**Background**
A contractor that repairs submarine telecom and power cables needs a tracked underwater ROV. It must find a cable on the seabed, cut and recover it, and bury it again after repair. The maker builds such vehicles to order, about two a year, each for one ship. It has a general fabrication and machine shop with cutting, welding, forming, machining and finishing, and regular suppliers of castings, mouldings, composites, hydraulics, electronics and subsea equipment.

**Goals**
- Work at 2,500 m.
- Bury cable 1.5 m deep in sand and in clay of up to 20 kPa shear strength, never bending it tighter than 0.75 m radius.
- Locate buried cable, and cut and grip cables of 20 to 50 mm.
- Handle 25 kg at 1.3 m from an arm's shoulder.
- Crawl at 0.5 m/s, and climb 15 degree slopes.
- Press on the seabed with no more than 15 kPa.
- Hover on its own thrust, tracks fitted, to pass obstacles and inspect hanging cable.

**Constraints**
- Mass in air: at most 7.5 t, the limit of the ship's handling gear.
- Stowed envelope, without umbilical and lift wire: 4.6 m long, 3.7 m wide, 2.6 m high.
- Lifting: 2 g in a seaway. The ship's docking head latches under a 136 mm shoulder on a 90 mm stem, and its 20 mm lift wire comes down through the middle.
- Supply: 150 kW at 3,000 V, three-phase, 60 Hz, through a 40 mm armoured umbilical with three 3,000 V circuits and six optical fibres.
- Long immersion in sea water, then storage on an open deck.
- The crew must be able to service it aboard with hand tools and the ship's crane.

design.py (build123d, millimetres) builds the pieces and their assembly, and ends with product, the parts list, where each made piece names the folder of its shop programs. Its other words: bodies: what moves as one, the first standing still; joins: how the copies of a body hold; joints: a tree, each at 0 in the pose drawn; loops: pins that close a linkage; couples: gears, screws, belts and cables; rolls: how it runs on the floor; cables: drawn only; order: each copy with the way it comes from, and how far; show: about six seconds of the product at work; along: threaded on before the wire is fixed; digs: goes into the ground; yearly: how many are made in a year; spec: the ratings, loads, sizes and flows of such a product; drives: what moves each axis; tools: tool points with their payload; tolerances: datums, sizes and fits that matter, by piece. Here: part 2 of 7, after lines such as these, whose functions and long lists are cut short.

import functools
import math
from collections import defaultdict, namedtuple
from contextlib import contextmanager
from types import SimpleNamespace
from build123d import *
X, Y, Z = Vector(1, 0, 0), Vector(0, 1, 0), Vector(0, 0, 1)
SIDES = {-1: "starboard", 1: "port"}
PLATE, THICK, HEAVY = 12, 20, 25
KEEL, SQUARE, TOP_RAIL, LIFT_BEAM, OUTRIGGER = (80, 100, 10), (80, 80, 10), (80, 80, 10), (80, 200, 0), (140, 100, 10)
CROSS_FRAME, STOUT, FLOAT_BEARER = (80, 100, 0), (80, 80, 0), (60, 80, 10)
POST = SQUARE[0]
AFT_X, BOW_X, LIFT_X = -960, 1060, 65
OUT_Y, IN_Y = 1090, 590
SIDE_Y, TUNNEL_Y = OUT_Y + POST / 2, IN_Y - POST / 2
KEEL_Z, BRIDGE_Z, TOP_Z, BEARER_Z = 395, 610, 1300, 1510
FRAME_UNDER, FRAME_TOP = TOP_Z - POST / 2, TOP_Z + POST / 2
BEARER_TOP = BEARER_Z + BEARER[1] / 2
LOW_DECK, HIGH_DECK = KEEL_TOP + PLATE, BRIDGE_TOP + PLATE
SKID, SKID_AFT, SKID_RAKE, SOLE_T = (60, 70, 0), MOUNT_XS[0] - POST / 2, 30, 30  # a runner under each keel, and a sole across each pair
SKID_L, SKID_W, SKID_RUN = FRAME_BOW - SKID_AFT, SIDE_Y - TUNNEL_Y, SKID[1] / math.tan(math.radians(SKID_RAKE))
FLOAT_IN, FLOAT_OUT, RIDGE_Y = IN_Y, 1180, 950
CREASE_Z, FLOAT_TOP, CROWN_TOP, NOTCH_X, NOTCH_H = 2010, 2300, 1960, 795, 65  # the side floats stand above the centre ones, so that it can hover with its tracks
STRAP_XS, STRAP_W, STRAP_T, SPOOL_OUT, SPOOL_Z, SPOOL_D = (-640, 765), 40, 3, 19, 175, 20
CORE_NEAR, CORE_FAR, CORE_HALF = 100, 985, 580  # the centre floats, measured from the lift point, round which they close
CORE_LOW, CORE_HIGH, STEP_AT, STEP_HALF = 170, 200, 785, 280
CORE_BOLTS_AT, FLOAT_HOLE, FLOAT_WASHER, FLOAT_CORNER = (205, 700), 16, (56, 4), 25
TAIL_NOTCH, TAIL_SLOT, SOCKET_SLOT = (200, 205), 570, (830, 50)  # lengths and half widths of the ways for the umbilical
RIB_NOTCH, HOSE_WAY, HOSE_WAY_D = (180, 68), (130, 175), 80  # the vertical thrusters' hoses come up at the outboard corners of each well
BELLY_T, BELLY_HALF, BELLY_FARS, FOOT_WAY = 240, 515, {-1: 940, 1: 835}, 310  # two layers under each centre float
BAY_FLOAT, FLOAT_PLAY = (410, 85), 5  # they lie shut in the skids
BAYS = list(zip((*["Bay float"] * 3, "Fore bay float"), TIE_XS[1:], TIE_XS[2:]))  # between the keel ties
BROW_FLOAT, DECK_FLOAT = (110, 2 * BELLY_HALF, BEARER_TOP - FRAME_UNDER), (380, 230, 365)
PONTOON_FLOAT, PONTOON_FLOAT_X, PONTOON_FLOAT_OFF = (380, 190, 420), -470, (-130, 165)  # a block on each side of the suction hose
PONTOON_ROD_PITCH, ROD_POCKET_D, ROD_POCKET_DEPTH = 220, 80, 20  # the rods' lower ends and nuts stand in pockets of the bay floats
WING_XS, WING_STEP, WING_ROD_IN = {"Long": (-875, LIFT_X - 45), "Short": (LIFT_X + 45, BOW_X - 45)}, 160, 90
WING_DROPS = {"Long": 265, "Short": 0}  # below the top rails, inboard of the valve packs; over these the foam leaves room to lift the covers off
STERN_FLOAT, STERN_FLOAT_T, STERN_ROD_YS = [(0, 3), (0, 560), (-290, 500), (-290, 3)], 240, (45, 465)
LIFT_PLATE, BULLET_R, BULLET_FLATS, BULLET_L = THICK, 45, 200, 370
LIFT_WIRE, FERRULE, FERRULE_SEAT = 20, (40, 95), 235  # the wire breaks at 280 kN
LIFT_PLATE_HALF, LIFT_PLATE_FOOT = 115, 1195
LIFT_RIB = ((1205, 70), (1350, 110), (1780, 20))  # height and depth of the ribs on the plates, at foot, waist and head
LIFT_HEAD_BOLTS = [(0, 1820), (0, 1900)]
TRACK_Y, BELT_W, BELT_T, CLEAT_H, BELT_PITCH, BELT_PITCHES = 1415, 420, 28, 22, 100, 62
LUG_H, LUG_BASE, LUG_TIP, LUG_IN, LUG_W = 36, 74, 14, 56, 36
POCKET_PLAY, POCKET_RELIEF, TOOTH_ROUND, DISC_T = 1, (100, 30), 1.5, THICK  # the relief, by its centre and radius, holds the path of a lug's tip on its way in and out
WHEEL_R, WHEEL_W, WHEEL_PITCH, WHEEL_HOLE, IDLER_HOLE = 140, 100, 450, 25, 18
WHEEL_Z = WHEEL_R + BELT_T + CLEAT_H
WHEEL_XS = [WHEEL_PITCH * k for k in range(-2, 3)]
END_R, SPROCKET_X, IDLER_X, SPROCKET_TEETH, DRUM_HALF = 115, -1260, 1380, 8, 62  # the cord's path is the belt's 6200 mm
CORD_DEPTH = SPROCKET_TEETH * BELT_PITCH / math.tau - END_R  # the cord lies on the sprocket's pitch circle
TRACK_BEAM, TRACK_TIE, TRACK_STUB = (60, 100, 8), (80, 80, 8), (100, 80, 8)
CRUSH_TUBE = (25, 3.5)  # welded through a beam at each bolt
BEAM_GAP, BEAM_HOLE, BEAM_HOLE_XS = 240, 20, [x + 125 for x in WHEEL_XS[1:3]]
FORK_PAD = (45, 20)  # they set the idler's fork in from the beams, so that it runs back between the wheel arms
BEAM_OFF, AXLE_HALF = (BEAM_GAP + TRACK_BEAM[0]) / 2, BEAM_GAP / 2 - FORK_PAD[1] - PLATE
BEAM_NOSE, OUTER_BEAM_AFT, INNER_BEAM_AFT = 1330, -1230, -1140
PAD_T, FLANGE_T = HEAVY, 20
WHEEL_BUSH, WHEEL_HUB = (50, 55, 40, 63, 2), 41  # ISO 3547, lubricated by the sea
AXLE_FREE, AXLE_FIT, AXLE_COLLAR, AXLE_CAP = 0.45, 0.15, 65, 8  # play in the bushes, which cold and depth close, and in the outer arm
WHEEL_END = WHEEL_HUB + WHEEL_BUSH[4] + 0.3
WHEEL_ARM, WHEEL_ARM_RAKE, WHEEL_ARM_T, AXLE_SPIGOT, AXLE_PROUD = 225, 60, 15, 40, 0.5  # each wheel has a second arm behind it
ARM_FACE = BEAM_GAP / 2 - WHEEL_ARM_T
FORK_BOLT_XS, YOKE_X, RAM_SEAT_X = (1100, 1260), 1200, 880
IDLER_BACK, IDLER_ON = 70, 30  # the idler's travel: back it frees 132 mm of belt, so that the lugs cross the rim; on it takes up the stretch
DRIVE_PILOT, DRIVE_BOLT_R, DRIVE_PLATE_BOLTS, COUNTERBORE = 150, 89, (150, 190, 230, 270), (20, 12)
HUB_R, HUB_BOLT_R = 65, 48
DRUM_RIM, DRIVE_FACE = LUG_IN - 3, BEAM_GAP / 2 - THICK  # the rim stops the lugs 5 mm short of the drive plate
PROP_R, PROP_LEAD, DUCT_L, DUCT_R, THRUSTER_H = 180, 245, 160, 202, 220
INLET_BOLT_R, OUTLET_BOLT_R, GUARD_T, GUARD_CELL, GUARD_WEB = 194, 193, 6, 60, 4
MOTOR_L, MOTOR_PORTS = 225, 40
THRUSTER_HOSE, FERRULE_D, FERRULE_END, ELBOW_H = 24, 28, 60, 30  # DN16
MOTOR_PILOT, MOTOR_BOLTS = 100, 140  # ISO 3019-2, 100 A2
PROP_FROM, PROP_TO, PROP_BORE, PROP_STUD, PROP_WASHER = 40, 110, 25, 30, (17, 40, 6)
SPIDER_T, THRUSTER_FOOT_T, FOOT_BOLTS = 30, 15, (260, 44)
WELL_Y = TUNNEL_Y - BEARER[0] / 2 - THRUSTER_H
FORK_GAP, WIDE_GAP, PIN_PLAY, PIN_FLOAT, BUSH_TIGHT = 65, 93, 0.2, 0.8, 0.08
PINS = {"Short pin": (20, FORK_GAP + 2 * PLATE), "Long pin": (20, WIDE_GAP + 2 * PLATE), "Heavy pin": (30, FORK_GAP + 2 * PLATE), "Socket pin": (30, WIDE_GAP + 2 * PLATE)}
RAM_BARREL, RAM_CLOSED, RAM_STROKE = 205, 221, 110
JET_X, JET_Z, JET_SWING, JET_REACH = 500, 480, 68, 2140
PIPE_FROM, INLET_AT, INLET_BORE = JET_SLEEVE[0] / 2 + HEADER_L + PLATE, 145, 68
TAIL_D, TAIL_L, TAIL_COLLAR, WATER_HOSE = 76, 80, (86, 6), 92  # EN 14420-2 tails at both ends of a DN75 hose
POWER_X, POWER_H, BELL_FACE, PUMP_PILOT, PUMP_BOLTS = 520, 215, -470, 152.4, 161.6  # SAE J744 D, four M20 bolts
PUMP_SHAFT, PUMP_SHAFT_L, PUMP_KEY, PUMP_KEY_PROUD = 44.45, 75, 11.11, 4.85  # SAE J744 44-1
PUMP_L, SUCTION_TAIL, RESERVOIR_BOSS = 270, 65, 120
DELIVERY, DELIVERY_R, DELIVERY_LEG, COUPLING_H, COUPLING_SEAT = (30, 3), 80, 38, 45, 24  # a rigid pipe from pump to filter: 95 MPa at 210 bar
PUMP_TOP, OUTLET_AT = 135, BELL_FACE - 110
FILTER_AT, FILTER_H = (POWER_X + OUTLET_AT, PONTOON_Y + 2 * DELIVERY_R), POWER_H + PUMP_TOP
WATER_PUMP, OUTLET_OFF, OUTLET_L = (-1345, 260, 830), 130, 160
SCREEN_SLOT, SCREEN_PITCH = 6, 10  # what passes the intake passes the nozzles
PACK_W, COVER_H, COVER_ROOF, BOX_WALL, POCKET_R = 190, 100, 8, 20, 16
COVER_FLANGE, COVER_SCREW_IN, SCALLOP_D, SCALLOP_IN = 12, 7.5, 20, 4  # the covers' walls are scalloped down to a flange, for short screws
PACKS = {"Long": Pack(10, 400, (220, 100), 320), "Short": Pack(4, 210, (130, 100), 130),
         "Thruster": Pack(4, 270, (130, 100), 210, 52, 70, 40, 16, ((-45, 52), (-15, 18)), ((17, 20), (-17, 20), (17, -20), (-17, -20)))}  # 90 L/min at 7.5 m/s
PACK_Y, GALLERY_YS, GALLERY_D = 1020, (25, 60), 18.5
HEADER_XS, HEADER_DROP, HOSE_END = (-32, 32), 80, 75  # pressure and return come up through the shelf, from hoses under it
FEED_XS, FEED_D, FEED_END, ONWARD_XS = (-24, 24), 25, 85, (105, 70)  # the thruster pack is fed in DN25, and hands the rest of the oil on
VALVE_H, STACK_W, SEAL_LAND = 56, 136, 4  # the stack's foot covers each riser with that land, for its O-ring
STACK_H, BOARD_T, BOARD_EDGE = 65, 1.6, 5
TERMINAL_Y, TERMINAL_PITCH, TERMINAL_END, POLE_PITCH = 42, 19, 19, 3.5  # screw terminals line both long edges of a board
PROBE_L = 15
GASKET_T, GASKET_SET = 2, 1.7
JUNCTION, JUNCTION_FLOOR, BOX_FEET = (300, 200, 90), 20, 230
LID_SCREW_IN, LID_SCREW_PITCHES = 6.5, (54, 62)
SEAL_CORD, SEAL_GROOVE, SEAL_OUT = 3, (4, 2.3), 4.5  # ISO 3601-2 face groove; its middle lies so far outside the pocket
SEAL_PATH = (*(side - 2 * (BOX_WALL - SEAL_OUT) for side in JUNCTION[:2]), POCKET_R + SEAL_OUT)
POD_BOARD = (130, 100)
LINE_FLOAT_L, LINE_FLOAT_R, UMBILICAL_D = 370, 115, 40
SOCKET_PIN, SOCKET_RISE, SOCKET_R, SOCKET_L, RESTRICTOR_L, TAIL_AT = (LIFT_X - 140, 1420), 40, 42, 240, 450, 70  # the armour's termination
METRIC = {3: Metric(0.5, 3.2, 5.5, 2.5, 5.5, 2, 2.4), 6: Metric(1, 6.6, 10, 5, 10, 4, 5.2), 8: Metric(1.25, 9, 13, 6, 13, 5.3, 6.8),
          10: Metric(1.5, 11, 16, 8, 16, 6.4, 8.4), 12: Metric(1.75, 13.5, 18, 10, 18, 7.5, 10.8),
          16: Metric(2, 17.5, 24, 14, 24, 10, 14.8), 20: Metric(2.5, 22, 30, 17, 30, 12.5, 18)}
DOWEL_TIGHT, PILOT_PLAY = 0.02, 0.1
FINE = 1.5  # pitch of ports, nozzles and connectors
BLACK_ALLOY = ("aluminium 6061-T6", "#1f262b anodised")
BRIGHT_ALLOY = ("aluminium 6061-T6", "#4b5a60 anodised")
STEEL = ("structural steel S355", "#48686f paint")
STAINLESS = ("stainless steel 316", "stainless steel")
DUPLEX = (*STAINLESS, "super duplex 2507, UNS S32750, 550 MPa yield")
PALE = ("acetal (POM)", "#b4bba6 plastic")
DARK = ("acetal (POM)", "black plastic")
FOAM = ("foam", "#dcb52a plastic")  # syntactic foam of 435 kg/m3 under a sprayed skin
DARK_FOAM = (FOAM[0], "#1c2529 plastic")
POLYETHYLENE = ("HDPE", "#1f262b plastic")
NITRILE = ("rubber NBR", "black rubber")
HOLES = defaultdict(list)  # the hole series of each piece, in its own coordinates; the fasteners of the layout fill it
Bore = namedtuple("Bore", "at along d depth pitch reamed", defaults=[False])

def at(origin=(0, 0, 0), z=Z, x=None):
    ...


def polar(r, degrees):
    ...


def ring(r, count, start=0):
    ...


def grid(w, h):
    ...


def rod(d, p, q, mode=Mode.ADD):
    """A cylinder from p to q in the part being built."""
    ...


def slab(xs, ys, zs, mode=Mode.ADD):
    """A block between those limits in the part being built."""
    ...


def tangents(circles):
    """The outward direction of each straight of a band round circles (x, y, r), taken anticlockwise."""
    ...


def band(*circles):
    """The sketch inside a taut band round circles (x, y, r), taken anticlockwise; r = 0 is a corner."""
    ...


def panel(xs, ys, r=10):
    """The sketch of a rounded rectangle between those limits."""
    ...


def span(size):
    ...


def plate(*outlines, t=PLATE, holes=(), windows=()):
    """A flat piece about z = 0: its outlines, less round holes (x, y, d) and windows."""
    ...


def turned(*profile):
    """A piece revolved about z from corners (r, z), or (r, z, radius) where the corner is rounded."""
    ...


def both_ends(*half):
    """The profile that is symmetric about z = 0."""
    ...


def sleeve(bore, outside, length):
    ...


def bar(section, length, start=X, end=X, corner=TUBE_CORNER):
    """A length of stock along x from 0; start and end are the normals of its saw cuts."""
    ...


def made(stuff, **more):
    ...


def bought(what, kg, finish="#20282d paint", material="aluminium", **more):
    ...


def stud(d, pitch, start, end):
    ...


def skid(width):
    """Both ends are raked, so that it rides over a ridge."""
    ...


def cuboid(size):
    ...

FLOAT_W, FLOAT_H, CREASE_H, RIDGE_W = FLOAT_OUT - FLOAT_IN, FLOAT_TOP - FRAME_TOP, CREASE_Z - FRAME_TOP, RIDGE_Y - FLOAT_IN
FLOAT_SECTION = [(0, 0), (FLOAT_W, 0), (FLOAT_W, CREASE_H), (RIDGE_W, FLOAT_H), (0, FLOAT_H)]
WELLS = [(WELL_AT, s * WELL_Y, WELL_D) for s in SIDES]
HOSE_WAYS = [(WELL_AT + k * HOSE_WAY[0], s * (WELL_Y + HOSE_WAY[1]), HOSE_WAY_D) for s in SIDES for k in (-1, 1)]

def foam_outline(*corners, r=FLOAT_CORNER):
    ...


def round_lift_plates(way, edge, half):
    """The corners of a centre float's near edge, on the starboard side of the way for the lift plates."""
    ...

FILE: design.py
def round_socket(edge, half, slot=TAIL_SLOT):
    """Likewise, of the way in which the armour socket swings and its cores hang."""
    return [(slot, -SOCKET_SLOT[1]), (TAIL_NOTCH[0], -SOCKET_SLOT[1]), (TAIL_NOTCH[0], -TAIL_NOTCH[1]), (edge, -TAIL_NOTCH[1]), (edge, -half)]


def round_ribs(edge, half):
    return [(RIB_NOTCH[0], -RIB_NOTCH[1]), (CORE_NEAR, -RIB_NOTCH[1]), *round_lift_plates(LIFT_PLATE_HALF + 2 * FLOAT_PLAY, edge, half)]


BELLY_EDGE = LIFT_BEAM[0] / 2 + FLOAT_PLAY


@made(FOAM)
def make_lower_centre_float():
    return plate(foam_outline(*both_ends(*round_socket(FLOAT_PLAY, CORE_HALF), (CORE_FAR, -CORE_HALF))), t=CORE_LOW, holes=WELLS + HOSE_WAYS)


@made(FOAM)
def make_fore_lower_float():
    return plate(foam_outline(*both_ends(*round_ribs(FLOAT_PLAY, CORE_HALF), (CORE_FAR, -CORE_HALF))), t=CORE_LOW, holes=WELLS + HOSE_WAYS)


@made(FOAM)
def make_upper_centre_float():
    """The umbilical lies in its slot, below the docking head's cushion."""
    half = [*round_socket(FLOAT_PLAY, CORE_HALF, SOCKET_SLOT[0]), (STEP_AT, -CORE_HALF), (STEP_AT, -STEP_HALF), (CORE_FAR, -STEP_HALF)]
    return plate(foam_outline(*both_ends(*half)), t=CORE_HIGH, holes=WELLS)


CROWN_T = CROWN_TOP - BEARER_TOP - CORE_LOW


@made(FOAM)
def make_fore_centre_float():
    return plate(foam_outline(*both_ends(*round_lift_plates(140, FLOAT_PLAY, CORE_HALF), (CORE_FAR, -CORE_HALF))), t=CROWN_T, holes=WELLS)


def belly_float(*half):
    """Its wells are open to the sides, so that it passes the thrusters' feet on its way down."""
    with BuildSketch() as outline:
        Polygon(*both_ends(*half), align=None)
        for x, y, d in WELLS:
            with Locations((x, y)):
                Circle(d / 2, mode=Mode.SUBTRACT)
            with Locations((x, math.copysign(BELLY_HALF, y))):
                Rectangle(FOOT_WAY, d, mode=Mode.SUBTRACT)
        fillet(outline.vertices().filter_by(lambda v: abs(abs(v.Y) - WELL_Y) > 1), FLOAT_CORNER)
    return plate(outline.sketch, t=BELLY_T)


@made(DARK_FOAM)
def make_aft_belly_float():
    return belly_float(*round_socket(BELLY_EDGE, BELLY_HALF), (BELLY_FARS[-1], -BELLY_HALF))


@made(DARK_FOAM)
def make_fore_belly_float():
    return belly_float(*round_ribs(BELLY_EDGE, BELLY_HALF), (BELLY_FARS[1], -BELLY_HALF))


@made(FOAM)
def make_skid_float():
    return skid(SKID_W - 2 * SKID[0] - 2 * FLOAT_PLAY)


def bay_float(piece):
    return cuboid((min(ahead - aft for name, aft, ahead in BAYS if name == piece) - CROSS_FRAME[0] - 2 * FLOAT_PLAY, *BAY_FLOAT))


ROD_POCKETS = grid(PONTOON_ROD_PITCH, PONTOON_FLOAT_OFF[1] - PONTOON_FLOAT_OFF[0])


@made(FOAM)
def make_bay_float():
    """Its pockets lie symmetric, so that any copy clears the pontoon floats' tie rods, to port or starboard and either way round."""
    with BuildPart() as part:
        add(bay_float("Bay float"))
        with Locations(*[(x, y, BAY_FLOAT[1] / 2) for x, y in ROD_POCKETS]):
            Hole(ROD_POCKET_D / 2, ROD_POCKET_DEPTH)
    return part.part


@made(FOAM)
def make_fore_bay_float():
    return bay_float("Fore bay float")


@made(FOAM)
def make_brow_float():
    return cuboid(BROW_FLOAT)


@made(DARK_FOAM)
def make_deck_float():
    return cuboid(DECK_FLOAT)


@made(DARK_FOAM)
def make_pontoon_float():
    return cuboid(PONTOON_FLOAT)


WING_W = OUT_Y - IN_Y - POST - 2 * FLOAT_PLAY


def wing_section(size):
    under, drop = -POST / 2, WING_DROPS[size]
    leg = [(0, under - drop), (WING_STEP, under - drop), (WING_STEP, under)] if drop else [(0, under)]
    return [*leg, (WING_W, under), (WING_W, POST / 2), (0, POST / 2)]


def wing_float(size):
    """It lies between the top rails, and bears up on the side float."""
    with BuildPart() as part:
        with BuildSketch(Plane.YZ):
            Polygon(*wing_section(size), align=None)
        extrude(amount=(WING_XS[size][1] - WING_XS[size][0]) / 2, both=True)
    return part.part


@made(DARK_FOAM)
def make_long_wing_float():
    return wing_float("Long")


@made(DARK_FOAM)
def make_short_wing_float():
    return wing_float("Short")


@made(DARK_FOAM)
def make_stern_float():
    return plate(foam_outline(*STERN_FLOAT, r=12), t=STERN_FLOAT_T)


@made(STAINLESS)
def make_float_washer():
    with BuildSketch() as disc:
        Circle(FLOAT_WASHER[0] / 2)
    return plate(disc.sketch, t=FLOAT_WASHER[1], holes=[(0, 0, METRIC[12].clear)])


@bought("buffer washer 13 x 40 x 6, NBR of 40 Shore A", 0.008, NITRILE[1], NITRILE[0])
def make_float_buffer():
    """It is squeezed into the play between a wing float and a top rail, and takes up the weldment's tolerance"""
    return sleeve(13, 40, FLOAT_PLAY)


@bought("polyester webbing strap 40 mm, 20 kN, with sewn bolt eyes", 0.2, "#3b4238 fabric", "fabric")
def make_float_strap():
    inner, outer, foot = TUNNEL_Y - FLOAT_IN, SIDE_Y - FLOAT_IN, -65
    path = [(outer, foot), (outer, -15), *FLOAT_SECTION[1:], (0, 0), (inner, 0), (inner, foot)]
    with BuildPart() as part:
        with BuildSketch(Plane.YZ):
            Polygon(*path, align=None)
            offset(amount=STRAP_T, kind=Kind.INTERSECTION)
            Polygon(*path, align=None, mode=Mode.SUBTRACT)
        extrude(amount=STRAP_W / 2, both=True)
        split(bisect_by=Plane.XY.offset(foot), keep=Keep.TOP)
        spool = [(x, FLOAT_W + SPOOL_OUT, SPOOL_Z) for x in span(STRAP_W)]  # the turns on the ratchet
        rod(36, *spool)
        rod(SPOOL_D, *spool, Mode.SUBTRACT)
    return part.part


@bought("ratchet buckle for 40 mm webbing, stainless", 0.9, "#3b4238 paint", "stainless steel")
def make_strap_ratchet():
    with BuildPart() as part:
        for x in (-28, 28):
            slab((x - 3, x + 3), (0, 2 * SPOOL_OUT), (-85, 95))
        for z, d in ((-60, 14), (0, SPOOL_D), (80, 16)):  # anchor bolt, spool and handle
            rod(d, (-28, SPOOL_OUT, z), (28, SPOOL_OUT, z))
    return part.part


@made(STAINLESS)
def make_lift_plate():
    top, foot, half = LIFT_HEAD_BOLTS[1][1] - FRAME_TOP, LIFT_PLATE_FOOT - FRAME_TOP + 20, LIFT_PLATE_HALF - 20
    return plate(band((-half, foot, 20), (half, foot, 20), (half, 0, 20), (0, top, 60), (-half, 0, 20)), t=LIFT_PLATE)


def lift_rib(*eye):
    """The outline of a rib, with x off the lift plate's face. A 2 g snatch at 15 degrees gives 136 MPa in the four ribs."""
    (foot, heel), (waist, depth), (head, tip) = LIFT_RIB
    return band((0, foot, 0), (heel, foot, 0), eye or (depth, waist, 0), (tip, head, 0), (0, head, 0))


@made(STAINLESS)
def make_lift_gusset():
    return plate(lift_rib())


@made(DUPLEX)
def make_lift_bullet():
    """The ship's docking head latches under its shoulder, and the lift wire's ferrule bears in its bore"""
    with BuildPart() as part:
        add(turned((0, 0), (BULLET_R - 2, 0), (BULLET_R, 2), (BULLET_R, 270, 8), (68, 270), (68, 295), (25, BULLET_L), (0, BULLET_L)))
        for e in (-1, 1):  # flats, on which the lift plates clamp
            slab((e * LIFT_BEAM[0] / 2, e * 2 * BULLET_R), span(2 * BULLET_R), (0, BULLET_FLATS), Mode.SUBTRACT)
    return part.part


@bought("swaged stop ferrule for 20 mm wire rope, stainless", 0.85, "stainless steel", "stainless steel")
def make_wire_ferrule():
    r, length = FERRULE[0] / 2 - 0.2, FERRULE[1]
    return turned((0, 0), (r, 0), (r, length - 1), (r - 1, length), (0, length))


@made(STAINLESS)
def make_umbilical_lug():
    """It is also the aft plate's rib."""
    eye = (LIFT_X - LIFT_BEAM[0] / 2 - LIFT_PLATE - SOCKET_PIN[0], SOCKET_PIN[1])
    return plate(lift_rib(*eye, 48), holes=[(*eye, PINS["Socket pin"][0])])


@bought("potted armour socket for 40 mm umbilical, 100 kN, with eye for a 30 mm pin, side outlet and polyurethane bend restrictor", 8, "#1c2529 plastic", "stainless steel")
def make_armour_socket():
    """The eye lies along y at the origin; the umbilical leaves along +x, and its bared cores downward."""
    end, cheek = SOCKET_L + RESTRICTOR_L, WIDE_GAP / 2 - 0.5
    with BuildPart() as part:
        with Locations(at(z=X)):
            add(turned((0, 0), (26, 0), (26, 45), (SOCKET_R, 45), (SOCKET_R, SOCKET_L), (UMBILICAL_D / 2 + 3, end), (0, end)))
        rod(64, (0, -cheek, 0), (0, cheek, 0))
        rod(40, (TAIL_AT, 0, 0), (TAIL_AT, 0, -SOCKET_R - 10))
        rod(30, (0, -FORK_GAP, 0), (0, FORK_GAP, 0), Mode.SUBTRACT)
    return part.part


# ================================================================ tracks
@made(STEEL)
def make_outer_track_beam():
    return bar(TRACK_BEAM, BEAM_NOSE - OUTER_BEAM_AFT)


@made(STEEL)
def make_inner_track_beam():
    return bar(TRACK_BEAM, BEAM_NOSE - INNER_BEAM_AFT)


@made(STEEL)
def make_track_tie():
    return bar(TRACK_TIE, BEAM_GAP)


@made(STEEL)
def make_crush_tube():
    return bar(CRUSH_TUBE, TRACK_BEAM[0])


@made(STEEL)
def make_track_stub():
    return bar(TRACK_STUB, TRACK_Y - BEAM_OFF - TRACK_BEAM[0] / 2 - SIDE_Y - PAD_T - FLANGE_T)


@made(STEEL)
def make_track_flange():
    return plate(panel(span(200), span(220)), t=FLANGE_T)


def wheel_arm(seat):
    return plate(band((0, 0, 45), (WHEEL_ARM, 0, 48)), t=WHEEL_ARM_T, holes=[(0, 0, seat)])


@made(STEEL)
def make_wheel_arm():
    return wheel_arm(WHEEL_BUSH[0])


@made(STEEL)
def make_inner_wheel_arm():
    return wheel_arm(AXLE_SPIGOT)


@made(STEEL)
def make_fork_pad():
    return sleeve(CRUSH_TUBE[0] - 2 * CRUSH_TUBE[1], *FORK_PAD)


@made(STEEL)
def make_drive_plate():
    return plate(band((0, 0, 108), (290, -30, 10), (290, 30, 10)), t=THICK, holes=[(0, 0, DRIVE_PILOT + PILOT_PLAY)])


@made(STEEL)
def make_ram_seat():
    return plate(panel(span(BEAM_GAP), span(80), 0), t=HEAVY)


@made(STEEL)
def make_idler_fork():
    r = METRIC[16].clear / 2
    slots = [band((x - IDLER_X - IDLER_ON, 0, r), (x - IDLER_X + IDLER_BACK, 0, r)) for x in FORK_BOLT_XS]
    tail = FORK_BOLT_XS[0] - IDLER_X - IDLER_ON - 20
    return plate(band((0, 0, 55), (tail, 35, 10), (tail, -35, 10)), windows=slots)


@made(STEEL)
def make_idler_yoke():
    return plate(panel(span(2 * AXLE_HALF), span(80), 0), t=HEAVY)


def wheel(radius, hole):
    """Rim, dished faces, a seat for two bushes, and a ring of mud holes. The hub floods: it has no seal and no closed room."""
    seat, rim = WHEEL_BUSH[1] / 2, WHEEL_W / 2
    half = [(seat, WHEEL_HUB - 1), (seat + 1, WHEEL_HUB), (radius - 34, WHEEL_HUB), (radius - 25, rim), (radius - 6, rim), (radius, rim - 6)]
    with BuildPart() as part:
        add(turned(*both_ends(*half)))
        with PolarLocations(radius / 2 + 4, 8):
            Hole(hole / 2)
    return part.part


@made(PALE)
def make_road_wheel():
    return wheel(WHEEL_R, WHEEL_HOLE)


@made(DARK)
def make_idler():
    return wheel(END_R, IDLER_HOLE)


@made(STAINLESS)
def make_stub_axle():
    """It passes through the outer arm, and a cap draws its shoulder onto the inner one. Half the vehicle on this one wheel gives 125 MPa in it, and 78 in the arms."""
    journal, spigot, head, tail = (WHEEL_BUSH[0] - AXLE_FREE) / 2, AXLE_SPIGOT / 2 - 0.03, BEAM_GAP / 2 + AXLE_PROUD, 1 - BEAM_GAP / 2
    seat = (WHEEL_BUSH[0] - AXLE_FIT) / 2
    return turned((0, tail), (spigot - 1, tail), (spigot, tail + 1), (spigot, -ARM_FACE), (journal - 1, -ARM_FACE), (journal, 1 - ARM_FACE),
                  (journal, ARM_FACE - 1), (seat, ARM_FACE), (seat, head - 1), (seat - 1, head), (0, head))


@made(DARK)
def make_wheel_spacer():
    return sleeve(WHEEL_BUSH[0] + 0.2, AXLE_COLLAR, ARM_FACE - WHEEL_END - 0.7)


@made(STAINLESS)
def make_axle_cap():
    r = AXLE_COLLAR / 2
    return turned((0, 0), (r, 0), (r, AXLE_CAP - 2), (r - 2, AXLE_CAP), (0, AXLE_CAP))


@made(STAINLESS)
def make_idler_axle():
    r = (WHEEL_BUSH[0] - AXLE_FREE) / 2
    return turned(*both_ends((0, AXLE_HALF), (r - 1, AXLE_HALF), (r, AXLE_HALF - 1)))


@made(DARK)
def make_idler_spacer():
    return sleeve(WHEEL_BUSH[0] + 0.2, AXLE_COLLAR, AXLE_HALF - WHEEL_END)


@made(BLACK_ALLOY)
def make_sprocket_drum():
    return turned(*both_ends((0, DRUM_HALF), (HUB_R - 1, DRUM_HALF), (HUB_R, DRUM_HALF - 1), (HUB_R, DRUM_RIM), (END_R - 5, DRUM_RIM), (END_R, DRUM_RIM - 5)))


LUG = both_ends((-LUG_H, -LUG_TIP / 2), (2, -LUG_BASE / 2))  # about the belt's inner face


@made(STEEL)
def make_sprocket_disc():
    """The teeth push on the roots of the three lugs that are seated; the rest of each lug stays clear, in the relief."""
    with BuildSketch() as pocket:
        with Locations((END_R, 0)):
            Polygon(*LUG, align=None)
        offset(amount=POCKET_PLAY, kind=Kind.INTERSECTION)
        with Locations((POCKET_RELIEF[0], 0)):
            Circle(POCKET_RELIEF[1])
    with BuildSketch() as star:
        Circle(END_R)
        with PolarLocations(0, SPROCKET_TEETH):
            add(pocket.sketch, mode=Mode.SUBTRACT)
        fillet(star.vertices().filter_by(lambda v: math.hypot(v.X, v.Y) > END_R - 0.1), TOOTH_ROUND)
    return plate(star.sketch, t=DISC_T)


TRACK_DRIVE = "subsea track drive: piston motor 12 cm3 with planetary gearbox 36:1, spring brake, case drain and 4-20 mA speed pickup, 210 bar"


@bought(TRACK_DRIVE, 53, material="steel")
def make_track_drive():
    with BuildPart() as part:
        add(turned((HUB_R + 0.1, PLATE), (DRIVE_PILOT / 2, PLATE), (DRIVE_PILOT / 2, 0), (102, 0), (102, -35), (94, -35), (94, -140), (102, -140), (102, -170), (80, -180),
                   (80, -240), (62, -245), (62, -360, 12), (0, -360), (0, -60.1), (HUB_R + 0.1, -60.1)))
        slab(span(70), span(140), (-350, -290))  # port block
    return part.part


@bought(TRACK_DRIVE, 10, "steel", "steel")
def make_track_drive_hub():
    top = BEAM_GAP / 2 - DRUM_HALF - DISC_T
    return turned((0, -60), (HUB_R, -60), (HUB_R, top - 1), (HUB_R - 1, top), (0, top))


BELT_WHEELS = [(SPROCKET_X, KEEL_Z, END_R), (WHEEL_XS[0], WHEEL_Z, WHEEL_R), (WHEEL_XS[-1], WHEEL_Z, WHEEL_R), (IDLER_X, KEEL_Z, END_R)]


def belt_stations():
    """Places at even pitch along the cord, on the belt's inner face with x pointing out; the first is on top of the sprocket."""
    normals, runs = tangents(BELT_WHEELS), []
    for k, (x, y, r) in enumerate(BELT_WHEELS):
        sweep_by, ahead = (normals[k] - normals[k - 1]) % 360, BELT_WHEELS[(k + 1) % 4]
        leave, meet = Vector(x, y) + Vector(polar(r, normals[k])), Vector(ahead[:2]) + Vector(polar(ahead[2], normals[k]))
        runs.append((math.radians(sweep_by) * (r + CORD_DEPTH), Vector(x, y), Vector(), r, normals[k - 1], sweep_by))
        runs.append(((meet - leave).length, leave, meet - leave, 0, normals[k], 0))
    pitch, gone, places = sum(run[0] for run in runs) / BELT_PITCHES, 0, []
    for length, start, shift, r, angle, sweep_by in runs:
        while len(places) < BELT_PITCHES and (share := (len(places) * pitch - gone) / length) < 1:
            places.append(Location(start + shift * share + Vector(polar(r, angle + sweep_by * share)), angle + sweep_by * share))
        gone += length
    return places


@bought("rubber track belt 420 x 100 x 62, steel corded, with two rows of steel-cored drive lugs", 190, "#15181b rubber", "rubber")
def make_track_belt():
    stations = belt_stations()
    with BuildPart() as part:
        with BuildSketch():
            add(band(*[(x, y, r + BELT_T) for x, y, r in BELT_WHEELS]))
            add(band(*BELT_WHEELS), mode=Mode.SUBTRACT)
            with Locations(*stations):  # cleats
                Polygon(*both_ends((BELT_T - 5, -26), (BELT_T + CLEAT_H, -15)), align=None)
        extrude(amount=BELT_W / 2, both=True)
        for z in (LUG_IN, -LUG_IN - LUG_W):
            with BuildSketch(Plane.XY.offset(z)):
                with Locations(*stations):  # drive and guide lugs
                    Polygon(*LUG, align=None)
            extrude(amount=LUG_W)
    return part.part


def ram_barrel():
    with BuildPart() as part:
        add(turned((0, 0), (23, 0), (25, 2), (25, RAM_BARREL - 2), (23, RAM_BARREL), (12.55, RAM_BARREL), (12.55, 60 + RAM_STROKE), (20, 60 + RAM_STROKE), (20, 35), (0, 35)))
        rod(18, (22, 0, 45), (36, 0, 45))
    return part.part


def ram_rod():
    return turned((0, 35), (19.95, 35), (19.95, 60), (12.5, 60), (12.5, RAM_CLOSED), (0, RAM_CLOSED))


GREASE_RAM = "track tensioning grease ram 40/25 x 110 with nipple and relief valve, stainless"


@bought(GREASE_RAM, 1.7, "stainless steel", "stainless steel")
def make_grease_ram_barrel():
    return ram_barrel()


@bought(GREASE_RAM, 0.85, "chrome", "stainless steel")
def make_grease_ram_rod():
    return ram_rod()

# ================================================================ thrusters
@made(BLACK_ALLOY)
def make_thruster_spider():
    """Its leg carries 5 kN of thrust to the foot."""
    with BuildSketch() as web:
        Circle(DUCT_R)
        Circle(PROP_R + 5, mode=Mode.SUBTRACT)
        add(band((-MOTOR_BOLTS / 2, 0, 18), (0, 0, 64)))
        add(band((MOTOR_BOLTS / 2, 0, 18), (0, 0, 64)))
        with PolarLocations(125, 2, 45, 180):
            Rectangle(135, 18)
        add(panel(span(90), (THRUSTER_FOOT_T - THRUSTER_H, -30), 0))
        add(panel(span(200), (THRUSTER_FOOT_T - THRUSTER_H, -165), 0))
    return plate(web.sketch, t=SPIDER_T, holes=[(0, 0, MOTOR_PILOT + PILOT_PLAY)])


@made(BLACK_ALLOY)
def make_thruster_foot():
    return plate(panel(span(FOOT_BOLTS[0] + 40), span(80)), t=THRUSTER_FOOT_T)


@made(POLYETHYLENE)
def make_thruster_duct():
    throat = PROP_R + 3
    return turned((throat + 3, 0), (DUCT_R, 0), (DUCT_R, 45), (OUTLET_BOLT_R + 8, DUCT_L), (throat + 2, DUCT_L), (throat, 110), (throat, 28, 60))


@made(BRIGHT_ALLOY)
def make_thruster_guard():
    """A honeycomb, 88 % open: the jet loads it with 0.45 kN, and its webs with 90 MPa."""
    pitch = GUARD_CELL + GUARD_WEB
    with BuildSketch() as cells:
        with Locations(*[Vector(polar(i * pitch, 30)) + Y * (j * pitch) for i in range(-3, 4) for j in range(-3, 4) if abs(i + j) < 4]):
            RegularPolygon(GUARD_CELL / 2, 6, major_radius=False)
        Circle(PROP_R + 5, mode=Mode.INTERSECT)
    with BuildSketch() as disc:
        Circle(OUTLET_BOLT_R + 8)
    return plate(disc.sketch, t=GUARD_T, windows=[cells.sketch])


THRUSTER_MOTOR = "subsea piston motor 45 cm3 with oil-filled bearing housing, M22 ports, case drain and face seal, ISO 3019-2 flange, 210 bar"


@bought(THRUSTER_MOTOR, 14, material="steel")
def make_thruster_motor():
    pilot = MOTOR_PILOT / 2
    with BuildPart() as part:
        add(turned((16.05, 34), (36, 34), (pilot, 0), (pilot, -110), (55, -110), (55, -128), (48, -128), (48, -MOTOR_L, 8), (0, -MOTOR_L), (0, -40.1), (16.05, -40.1)))
        with BuildSketch(Plane.XY.offset(-SPIDER_T)):
            for s in SIDES:
                add(band((s * MOTOR_BOLTS / 2, 0, 15), (0, 0, 58)))
            Circle(20, mode=Mode.SUBTRACT)
        extrude(amount=-13)
    return part.part


@bought(THRUSTER_MOTOR, 0.8, "stainless steel", "stainless steel", threads=stud(16, 2, PROP_TO - 2, PROP_TO + PROP_STUD))
def make_thruster_shaft():
    r = PROP_BORE / 2
    with BuildPart() as part:
        add(turned((0, -40), (16, -40), (16, PROP_FROM), (r, PROP_FROM), (r, PROP_TO - 2), (8, PROP_TO - 2), (8, PROP_TO + PROP_STUD), (0, PROP_TO + PROP_STUD)))
        slab((0, r + 3), span(8), (PROP_FROM + 8, PROP_TO - 12))  # key, DIN 6885
    return part.part


@bought("Kaplan propeller 360 mm, pitch 245, four blades, 25 mm keyed bore, nickel aluminium bronze", 4.3, "#6d6a55 paint", "bronze")
def make_propeller():
    middle = (PROP_FROM + PROP_TO) / 2
    with BuildPart() as blade:
        for r, chord, thick in ((20, 56, 11), (100, 108, 7), (PROP_R + 4, 160, 4)):
            with BuildSketch(Plane((r, 0, middle), Y, X)):
                foil = both_ends((-chord / 2, -0.5), (-chord / 6, -thick / 2), (chord / 6, -thick / 2), (chord / 2, -0.5))
                Polygon(*foil, rotation=math.degrees(math.atan(PROP_LEAD / (2 * math.pi * r))), align=None)
        loft()
        Cylinder(PROP_R, 4 * middle, rotation=(0, 0, 180), mode=Mode.INTERSECT)
    with BuildPart() as part:
        add(turned((PROP_BORE / 2 + 0.02, PROP_FROM), (38, PROP_FROM), (32, PROP_TO), (PROP_BORE / 2 + 0.02, PROP_TO)))
        with PolarLocations(0, 4, 45):
            add(blade.part)
        slab((0, PROP_BORE / 2 + 3.3), span(8.04), (PROP_FROM, PROP_TO), Mode.SUBTRACT)
    return part.part


@bought("heavy washer DIN 7349 for M16, 17 x 40 x 6, stainless", 0.049, "stainless steel", "stainless steel")
def make_propeller_washer():
    return sleeve(*PROP_WASHER)


# ================================================================ power units, pumps and oil system
POWER_MOTOR = "oil-filled subsea motor 75 kW, 3000 V three-phase 60 Hz, 1800 rpm, with bell housing, coupling, thermistors, bleed plug and relief valve"
MAIN_PUMP = "variable piston pump 140 cm3, load sensing, with a power limiter set to 60 kW, 210 bar, SAE D flange"
JET_PUMP = "single-stage jetting pump 2650 L/min at 8.6 bar, with intake screen, collared DN75 hose tail and 67 kW variable piston motor with pilot-operated speed valve, "


@bought(POWER_MOTOR, 440, "#33474d paint", "steel")
def make_power_motor():
    """Its axis is z, toward the bow; its feet lie toward -y."""
    with BuildPart() as part:
        add(turned((0, 350), (150, 350), (200, 320), (200, 285), (180, 285), (180, -300), (200, -300), (200, -340), (155, -350), (140, BELL_FACE),
                   (PUMP_PILOT / 2 + 0.05, BELL_FACE), (PUMP_PILOT / 2 + 0.05, -350), (30.05, -350), (30.05, -249.9), (0, -249.9)))
        with PolarLocations(186, 24, 7.5):  # cooling ribs
            Box(20, 8, 600)
        for z in (-250, 250):
            slab(span(310), (-POWER_H, -120), (z - 40, z + 40))
        rod(60, (0, 170, 250), (0, 225, 250))  # power penetrator
    return part.part


@bought(POWER_MOTOR, 5, "steel", "steel")
def make_power_motor_shaft():
    r, floor = PUMP_SHAFT / 2, BELL_FACE + PUMP_SHAFT_L
    with BuildPart() as part:
        add(turned((0, -250), (30, -250), (30, -352), (48, -352), (48, -445), (r, -445), (r, floor), (0, floor)))
        slab((0, r + PUMP_KEY_PROUD + 0.5), span(PUMP_KEY), (-445, floor), Mode.SUBTRACT)
    return part.part


@bought(MAIN_PUMP, 65, material="steel")
def make_main_pump():
    seat = PUMP_SHAFT / 2 + 0.05
    with BuildPart() as part:
        add(turned((seat, 12), (PUMP_PILOT / 2, 12), (PUMP_PILOT / 2, -60), (80, -60), (80, -PUMP_L), (0, -PUMP_L), (0, -50.1), (seat, -50.1)))
        with BuildSketch():
            RectangleRounded(200, 200, 20)
            Circle(seat + 1, mode=Mode.SUBTRACT)
        extrude(amount=-20)
        slab(span(200), span(84), (-262, -70))  # port bosses
        slab(span(84), (-100, PUMP_TOP), (-240, -70))  # regulator
    return part.part


@bought(MAIN_PUMP, 0.7, "steel", "steel")
def make_main_pump_shaft():
    with BuildPart() as part:
        rod(PUMP_SHAFT - 0.04, (0, 0, -50), (0, 0, PUMP_SHAFT_L))
        slab((0, PUMP_SHAFT / 2 + PUMP_KEY_PROUD), span(PUMP_KEY - 0.04), (28, PUMP_SHAFT_L - 2))
    return part.part


@bought("suction hose tail DN40 with ferrule, M42 x 2 with O-ring, stainless", 0.45, "stainless steel", "stainless steel", threads=stud(42, 2, 0, -18))
def make_suction_tail():
    return screwed_in(42, 18, (27, 8), (27, SUCTION_TAIL), (0, SUCTION_TAIL))


def water_pump(s):
    """Its axis is z, toward the bow; the discharge turns forward under the deck."""
    foot, drop = HIGH_DECK - WATER_PUMP[2], JET_Z - WATER_PUMP[2]
    with BuildPart() as part:
        add(turned((0, -230), (150, -230, 25), (150, -100), (170, -100), (170, -80), (230, -80, 60), (230, 80, 60), (120, 80), (100, 230), (115, 230), (115, 255),
                   (85, 255), (85, 440, 20), (0, 440), (0, 150.1), (25.05, 150.1), (25.05, 50), (190, 50), (190, -50), (80, -50), (80, -110), (144, -110), (144, -210), (0, -210)))
        slab(span(220), (foot, -60), (115, 300))
        knee = (s * OUTLET_OFF, drop, 0)
        rod(100, (s * OUTLET_OFF, -165, 0), knee)
        with Locations(knee):
            Sphere(56)
        rod(TAIL_D, knee, (s * OUTLET_OFF, drop, OUTLET_L))
        with Locations((s * OUTLET_OFF, drop, OUTLET_L - TAIL_L)):
            add(sleeve(INLET_BORE + 2, *TAIL_COLLAR))
        rod(INLET_BORE + 4, (s * OUTLET_OFF, -100, 0), (s * OUTLET_OFF, drop - 35, 0), Mode.SUBTRACT)
        rod(INLET_BORE, (s * OUTLET_OFF, drop, -20), (s * OUTLET_OFF, drop, OUTLET_L), Mode.SUBTRACT)
        for y in range(-110, 111, SCREEN_PITCH):  # the screen
            slab(span(2 * math.sqrt(122 ** 2 - y ** 2)), (y - SCREEN_SLOT / 2, y + SCREEN_SLOT / 2), (-232, -208), Mode.SUBTRACT)
    return part.part


def impeller():
    with BuildPart() as part:
        add(turned((0, -20), (30, 25), (165, 25), (165, 40), (40, 40), (40, 49.8), (25, 49.8), (25, 150), (0, 150)))
        with PolarLocations(105, 6):
            Box(110, 8, 60, rotation=(0, 0, 35))
    return part.part


@bought(JET_PUMP + "left hand", 165, "#171b20 paint", "stainless steel")
def make_port_water_pump():
    return water_pump(1)


@bought(JET_PUMP + "left hand", 13, "stainless steel", "stainless steel")
def make_port_impeller():
    return impeller()


@bought(JET_PUMP + "right hand", 165, "#171b20 paint", "stainless steel")
def make_starboard_water_pump():
    return water_pump(-1)


@bought(JET_PUMP + "right hand", 13, "stainless steel", "stainless steel")
def make_starboard_impeller():
    return mirror(impeller(), Plane.YZ)


@bought("compensated oil reservoir 18 L with level and temperature sensors and seven drain ports, filled", 48, "#2d3f45 paint")
def make_reservoir():
    with BuildPart() as part:
        add(turned((0, 0), (130, 0), (130, 30), (115, 30), (115, 390), (130, 390), (130, 415), (40, 415), (40, 440), (0, 440)))
        rod(76, (0, 0, POWER_H), (RESERVOIR_BOSS, 0, POWER_H))
        for x, y in ring(123, 6, 30):  # tie rods
            rod(10, (x, y, 30), (x, y, 390))
    return part.part


@bought("pressure filter 10 micron, 250 bar, 250 L/min, with relief valve", 13, material="steel")
def make_oil_filter():
    return turned((0, 0), (55, 0), (55, 80), (45, 85), (45, FILTER_H, 12), (0, FILTER_H))


@bought("cutting-ring stud coupling ISO 8434-1 30-S, M42 x 2 with O-ring, stainless", 0.55, "stainless steel", "stainless steel", threads=stud(42, 2, 0, -18))
def make_pipe_coupling():
    with BuildPart() as part:
        add(screwed_in(42, 18, (21, COUPLING_H), (0, COUPLING_H), flats=50))
        with BuildSketch(Plane.XY.offset(COUPLING_H)):  # the nut
            RegularPolygon(25, 6, major_radius=False)
        extrude(amount=-26)
        rod(DELIVERY[0], (0, 0, COUPLING_SEAT), (0, 0, COUPLING_H), Mode.SUBTRACT)
        Hole(DELIVERY[0] / 2 - DELIVERY[1])
    return part.part


@made(STAINLESS)
def make_delivery_pipe():
    with BuildPart() as part:
        with BuildLine():
            up = Line((0, -DELIVERY_R, 0), (0, -DELIVERY_R, DELIVERY_LEG))
            over = ThreePointArc(up @ 1, (0, 0, DELIVERY_LEG + DELIVERY_R), (0, DELIVERY_R, DELIVERY_LEG))
            Line(over @ 1, (0, DELIVERY_R, 0))
        with BuildSketch():
            with Locations((0, -DELIVERY_R)):
                Circle(DELIVERY[0] / 2)
                Circle(DELIVERY[0] / 2 - DELIVERY[1], mode=Mode.SUBTRACT)
        sweep()
    return part.part


@bought("spring compensator 2.7 L, 0.5 bar, with 4-20 mA level sensor, filled", 8.5, "#39484d paint")
def make_compensator():
    return turned((0, 0), (68, 0), (68, 25), (60, 25), (60, 150), (70, 150), (70, 175), (60, 175), (60, 340, 15), (12, 340), (12, 365), (0, 365))


def screwed_in(d, length, *profile, flats=None):
    """A fitting with a hexagon on z = 0, its stud below and the profile above."""
    with BuildPart() as part:
        add(turned((0, -length), (d / 2, -length), (d / 2, 8), *profile))
        with BuildSketch():
            RegularPolygon((flats or 1.5 * d) / 2, 6, major_radius=False)
        extrude(amount=8)
    return part.part


@bought("quick-release oil coupling 1/4 inch, M16 x 1.5, stainless", 0.09, "stainless steel", "stainless steel", threads=stud(16, FINE, 0, -PLATE))
def make_fill_coupling():
    return screwed_in(16, PLATE, (10, 8), (10, 22), (7, 24), (7, 34), (0, 34))


@bought("oil-filled instrument transformer 3000 V to 120 V, 6 kVA, fused, with bleed plug and relief valve", 105, "#2d3f45 paint", "steel")
def make_transformer():
    with BuildPart() as part:
        extrude(panel(span(400), span(190), 20), amount=300)
        extrude(Pos(0, 0, 300) * panel(span(430), span(215), 20), amount=20)
        with Locations(*[(x, y, 323) for x in range(-200, 201, 80) for y in (-97, 97)]):
            Cylinder(7, 6)
    return part.part


@bought("zinc anode 5 kg, bolt-on", 5, "zinc", "zinc")
def make_anode():
    with BuildPart() as part:
        extrude(panel(span(260), span(70), 25), amount=42, taper=8)
        slab(span(340), span(35), (0, 5))
    return part.part


# ================================================================ valve packs, boxes and pods
def stations(pack):
    return [(k - (pack.valves - 1) / 2) * pack.pitch for k in range(pack.valves)]


def valve_terminals(pack):
    return [(k - (pack.valves - 1) / 2) * TERMINAL_PITCH for k in range(pack.valves)]


def board_holes(size):
    """A post at each corner, and more between the terminals, where the screwdriver pushes."""
    length, width = (side - 2 * BOARD_EDGE for side in size)
    return grid(length, width) + grid(4 * TERMINAL_PITCH * (size == PACKS["Long"].board), width)


def cover_screws(pack, inside=COVER_SCREW_IN):
    """The long cover's inner screws stand midway between two outlets."""
    length, width = pack.length - 40, PACK_W - 2 * inside
    return grid(length, width) + grid(6 * pack.pitch, width) * (pack == PACKS["Long"])


def riser_ys(pack):
    return [min(y, (STACK_W - pack.way) / 2 - SEAL_LAND) for y in GALLERY_YS]


def oilways(pack):
    """Pressure and return galleries, and at each valve two risers from them and two ways out to the hoses."""
    ways = [Bore((-pack.length / 2, y, pack.gallery), (1, 0, 0), GALLERY_D, pack.length, 0) for y in GALLERY_YS]
    for x in stations(pack):
        ways += [Bore((x, y, pack.height), (0, 0, -1), pack.way, pack.height - pack.gallery, 0) for y in riser_ys(pack)]
        for y, z in pack.outlets:
            ways += [Bore((x, y, pack.height), (0, 0, -1), pack.way, pack.height - z, 0), Bore((x, -PACK_W / 2, z), (0, 1, 0), pack.way + 2, PACK_W / 2 + y + pack.way / 2 + 2, 0)]
    return ways


for size, pack in PACKS.items():
    HOLES[f"{size} manifold"] += oilways(pack)


def manifold(pack):
    with BuildPart() as part:
        slab(span(pack.length), span(PACK_W), (0, pack.height))
    return part.part


def tub(length, width, height, floor):
    """An oil-filled housing, open toward +z."""
    with BuildPart() as part:
        slab(span(length), span(width), (0, height))
        with BuildSketch(Plane.XY.offset(floor)):
            RectangleRounded(length - 2 * BOX_WALL, width - 2 * BOX_WALL, POCKET_R)
        extrude(amount=height, mode=Mode.SUBTRACT)
    return part.part


def valve_cover(pack):
    with BuildPart() as part:
        add(tub(pack.length, PACK_W, COVER_H, COVER_ROOF))
        with BuildSketch():
            with Locations(*cover_screws(pack, SCALLOP_IN)):
                Circle(SCALLOP_D / 2)
        extrude(amount=COVER_H - COVER_FLANGE, mode=Mode.SUBTRACT)
    return part.part


def gasket(length, width):
    return plate(panel(span(length), span(width), 3), t=GASKET_T, windows=[panel(span(length - 2 * BOX_WALL), span(width - 2 * BOX_WALL), POCKET_R)])


def valve_stack(pack):
    with BuildPart() as part:
        slab(span(pack.length - 2 * BOX_WALL - 12), span(STACK_W), (0, 8))
        for x in stations(pack):
            slab((x + 1 - pack.pitch / 2, x - 1 + pack.pitch / 2), span(60), (8, VALVE_H))  # relief and check block under the spool valve
            rod(26, (x, -66, 40), (x, 66, 40))  # solenoids
            rod(14, (x, -42, 17), (x, 42, 17))  # relief adjusters
        for x, y in board_holes(pack.board):
            rod(7, (x, y, 8), (x, y, STACK_H))  # spacers
    return part.part


def coupling_rail(pack):
    with BuildPart() as part:
        slab(span(pack.valves * pack.pitch + 40), (4, pack.height - 4), (0, PLATE))
        with Locations(*[(x, z, PLATE + 10) for x in stations(pack) for _, z in pack.outlets]):
            Cylinder(9, 20)
    return part.part


def bare_board(size):
    with BuildPart() as part:
        slab(span(size[0]), span(size[1]), (0, BOARD_T))
    return part.part


@made(BLACK_ALLOY)
def make_long_manifold():
    return manifold(PACKS["Long"])


@made(BLACK_ALLOY)
def make_short_manifold():
    return manifold(PACKS["Short"])


@made(BLACK_ALLOY)
def make_thruster_manifold():
    return manifold(PACKS["Thruster"])


@made(BLACK_ALLOY)
def make_long_cover():
    return valve_cover(PACKS["Long"])


@made(BLACK_ALLOY)
def make_short_cover():
    return valve_cover(PACKS["Short"])


@made(BLACK_ALLOY)
def make_thruster_cover():
    return valve_cover(PACKS["Thruster"])


@made(NITRILE)
def make_long_gasket():
    return gasket(PACKS["Long"].length, PACK_W)


@made(NITRILE)
def make_short_gasket():
    return gasket(PACKS["Short"].length, PACK_W)


@made(NITRILE)
def make_thruster_gasket():
    return gasket(PACKS["Thruster"].length, PACK_W)


@bought("stack of ten 4/3 solenoid valves 24 V 6 W with relief and pilot check valves, 250 bar", 11, "steel", "steel")
def make_long_valve_stack():
    return valve_stack(PACKS["Long"])


@bought("stack of four 4/3 proportional valves 24 V 6 W with relief valves, 250 bar", 4.6, "steel", "steel")
def make_short_valve_stack():
    return valve_stack(PACKS["Short"])


@bought("stack of four pilot-operated 4/3 proportional valves, 100 L/min at 10 bar of drop, pilots 24 V 6 W, with relief valves, 250 bar", 8, "steel", "steel")
def make_thruster_valve_stack():
    return valve_stack(PACKS["Thruster"])


@bought("multi-coupling plate, 20 self-sealing ports with face O-rings, stainless", 2.4, "stainless steel", "stainless steel")
def make_long_coupling_plate():
    return coupling_rail(PACKS["Long"])


@bought("multi-coupling plate, 8 self-sealing ports with face O-rings, stainless", 1.1, "stainless steel", "stainless steel")
def make_short_coupling_plate():
    return coupling_rail(PACKS["Short"])


@made(("FR4", "green plastic"))
def make_long_driver_board():
    return bare_board(PACKS["Long"].board)


@made(("FR4", "green plastic"))
def make_short_driver_board():
    return bare_board(PACKS["Short"].board)


@made(("FR4", "green plastic"))
def make_controller_board():
    return bare_board(POD_BOARD)


@bought("screw plug DIN 908 M20 x 1.5, hexagon socket 10, with captive seal, stainless", 0.042, "stainless steel", "stainless steel", threads=stud(20, FINE, 0, -14))
def make_gallery_plug():
    with BuildPart() as part:
        add(turned((0, -14), (10, -14), (10, 0), (12.5, 0), (12.5, 4), (0, 4)))
        with BuildSketch(Plane.XY.offset(4)):
            RegularPolygon(5, 6, major_radius=False)
        extrude(amount=-7.5, mode=Mode.SUBTRACT)
    return part.part


def banjo(back):
    with BuildPart() as part:
        add(screwed_in(20, 14, (13, 8), (13, HEADER_DROP - 20), (18, HEADER_DROP - 20), (18, HEADER_DROP + 20), (0, HEADER_DROP + 20)))
        with BuildSketch(Plane.XY.offset(HEADER_DROP + 20)):
            RegularPolygon(13.5, 6, major_radius=False)
        extrude(amount=10)
        rod(32, (-back, 0, HEADER_DROP), (HOSE_END, 0, HEADER_DROP))
    return part.part


@bought("long banjo tee M20 x 1.5 with seals and two swaged hose ends DN16, 250 bar, stainless", 0.7, "stainless steel", "stainless steel", threads=stud(20, FINE, 0, -14))
def make_header_tee():
    return banjo(HOSE_END)


@bought("long banjo elbow M20 x 1.5 with seals and a swaged hose end DN16, 250 bar, stainless", 0.55, "stainless steel", "stainless steel", threads=stud(20, FINE, 0, -14))
def make_header_elbow():
    return banjo(0)


@bought("swaged swivel hose end DN16, M22 x 1.5 with O-ring, 250 bar, stainless", 0.2, "stainless steel", "stainless steel", threads=stud(22, FINE, 0, -14))
def make_hose_end():
    return screwed_in(22, 14, (11, 14), (FERRULE_D / 2, 14), (FERRULE_D / 2, FERRULE_END), (0, FERRULE_END), flats=27)


@bought("swaged swivel hose elbow DN16, 90 degrees, M22 x 1.5 with O-ring, 250 bar, stainless", 0.3, "stainless steel", "stainless steel", threads=stud(22, FINE, 0, -14))
def make_hose_elbow():
    r = FERRULE_D / 2 + 1
    with BuildPart() as part:
        add(screwed_in(22, 14, (11, 12), (r, 12), (r, ELBOW_H + r + 3, 2), (0, ELBOW_H + r + 3), flats=27))
        rod(FERRULE_D, (0, 0, ELBOW_H), (FERRULE_END, 0, ELBOW_H))
    return part.part


@bought("swaged swivel hose end DN25, M33 x 2 with O-ring, 250 bar, stainless", 0.55, "stainless steel", "stainless steel", threads=stud(33, 2, 0, -18))
def make_feed_hose_end():
    return screwed_in(33, 18, (16.5, 20), (21, 20), (21, FEED_END), (0, FEED_END), flats=41)


@bought("bleed and drain plug M10 x 1, hexagon head, with captive seal, stainless", 0.011, "stainless steel", "stainless steel", threads=stud(10, 1, 0, -8))
def make_oil_plug():
    return screwed_in(10, 8, (0, 8), flats=13)


@bought("relief valve for oil-filled housings, opens at 1 bar, M10 x 1 with O-ring, stainless", 0.02, "stainless steel", "stainless steel", threads=stud(10, 1, 0, -8))
def make_relief_valve():
    return screwed_in(10, 8, (6.5, 8), (6.5, 18, 1.5), (0, 18), flats=14)


@bought("keyed wet-mate bulkhead connector for 300 bar, M16 x 1.5, with O-ring and mated plug", 0.12, "#b8402c plastic", "brass", threads=stud(16, FINE, 0, -18))
def make_bulkhead_connector():
    return screwed_in(16, 18, (14, 8), (14, 30), (10, 32), (10, 42), (0, 42))


@bought("keyed wet-mate bulkhead supply connector 600 V 60 A, two poles and earth, for 300 bar, M16 x 1.5, with O-ring and mated plug", 0.16, "#b8402c plastic", "brass",
        threads=stud(16, FINE, 0, -18))
def make_supply_connector():
    return screwed_in(16, 18, (16, 8), (16, 34), (11, 36), (11, 42), (0, 42))


@bought("keyed dry-mate bulkhead connector, six optical and four electrical contacts, for 300 bar, M16 x 1.5, with O-ring and mated plug", 0.18, "#b8402c plastic", "brass",
        threads=stud(16, FINE, 0, -18))
def make_fibre_connector():
    """One at each end of the lead that takes the umbilical's fibres and the motors' thermistors to the starboard pod"""
    return screwed_in(16, 18, (16, 8), (16, 34), (11, 36), (11, 42), (0, 42))


@bought("depth sensor: digital pressure transducer for 300 bar, resolving 0.001 %, RS-485, 24 V 0.5 W, M16 x 1.5 with O-ring", 0.2, "stainless steel", "stainless steel",
        threads=stud(16, FINE, 0, -18))
def make_depth_sensor():
    """It is screwed into the starboard pod's aft cap, and wired inside to the gyro unit"""
    return screwed_in(16, 18, (12, 8), (12, 42, 2), (2, 42), (2, 36), (0, 36))


@bought("keyed bulkhead connector for oil-filled hose, M16 x 1.5, with O-ring, mated plug and a valve that passes oil when mated", 0.13, "#b8402c plastic", "brass", threads=stud(16, FINE, 0, -18))
def make_hose_connector():
    return screwed_in(16, 18, (14, 8), (14, 28), (8, 32), (8, 42), (0, 42))


@bought("keyed bulkhead power connector 3.3 kV 30 A, three poles, earth and two pilots, M20 x 1.5, with O-ring and mated plug", 0.25, "#b8402c plastic", "brass", threads=stud(20, FINE, 0, -18))
def make_power_connector():
    return screwed_in(20, 18, (17, 8), (17, 34), (14, 36), (14, 42), (0, 42))


@bought("earth strap, tinned copper braid 25 mm2, with two eyes for M8", 0.025, "zinc", "copper")
def make_earth_strap():
    with BuildPart() as part:
        slab(span(20), (-2, 0), (0, 52))
        slab(span(20), (-28, 0), (0, 2))
    return part.part


@bought("water ingress probe, two electrodes in an insulating body, M3 stud", 0.001, "black plastic", "brass", threads=stud(3, 0.5, 0, -3))
def make_water_probe():
    return turned((0, -3), (1.5, -3), (1.5, 0), (2.5, 0), (2.5, PROBE_L), (0, PROBE_L))


LID_SCREWS = [p for k in (1, 3, 5) for p in grid(k * LID_SCREW_PITCHES[0], JUNCTION[1] - 2 * LID_SCREW_IN)] + grid(JUNCTION[0] - 2 * LID_SCREW_IN, LID_SCREW_PITCHES[1])


def box_body():
    (length, width, r), (across_groove, depth) = SEAL_PATH, SEAL_GROOVE
    with BuildPart() as part:
        add(tub(*JUNCTION, JUNCTION_FLOOR))
        with BuildSketch(Plane.XY.offset(JUNCTION[2])):
            for more, mode in ((across_groove, Mode.ADD), (-across_groove, Mode.SUBTRACT)):
                RectangleRounded(length + more, width + more, r + more / 2, mode=mode)
        extrude(amount=-depth, mode=Mode.SUBTRACT)
    return part.part


@made(BLACK_ALLOY)
def make_junction_box():
    return box_body()


@made(BLACK_ALLOY)
def make_termination_box():
    return box_body()
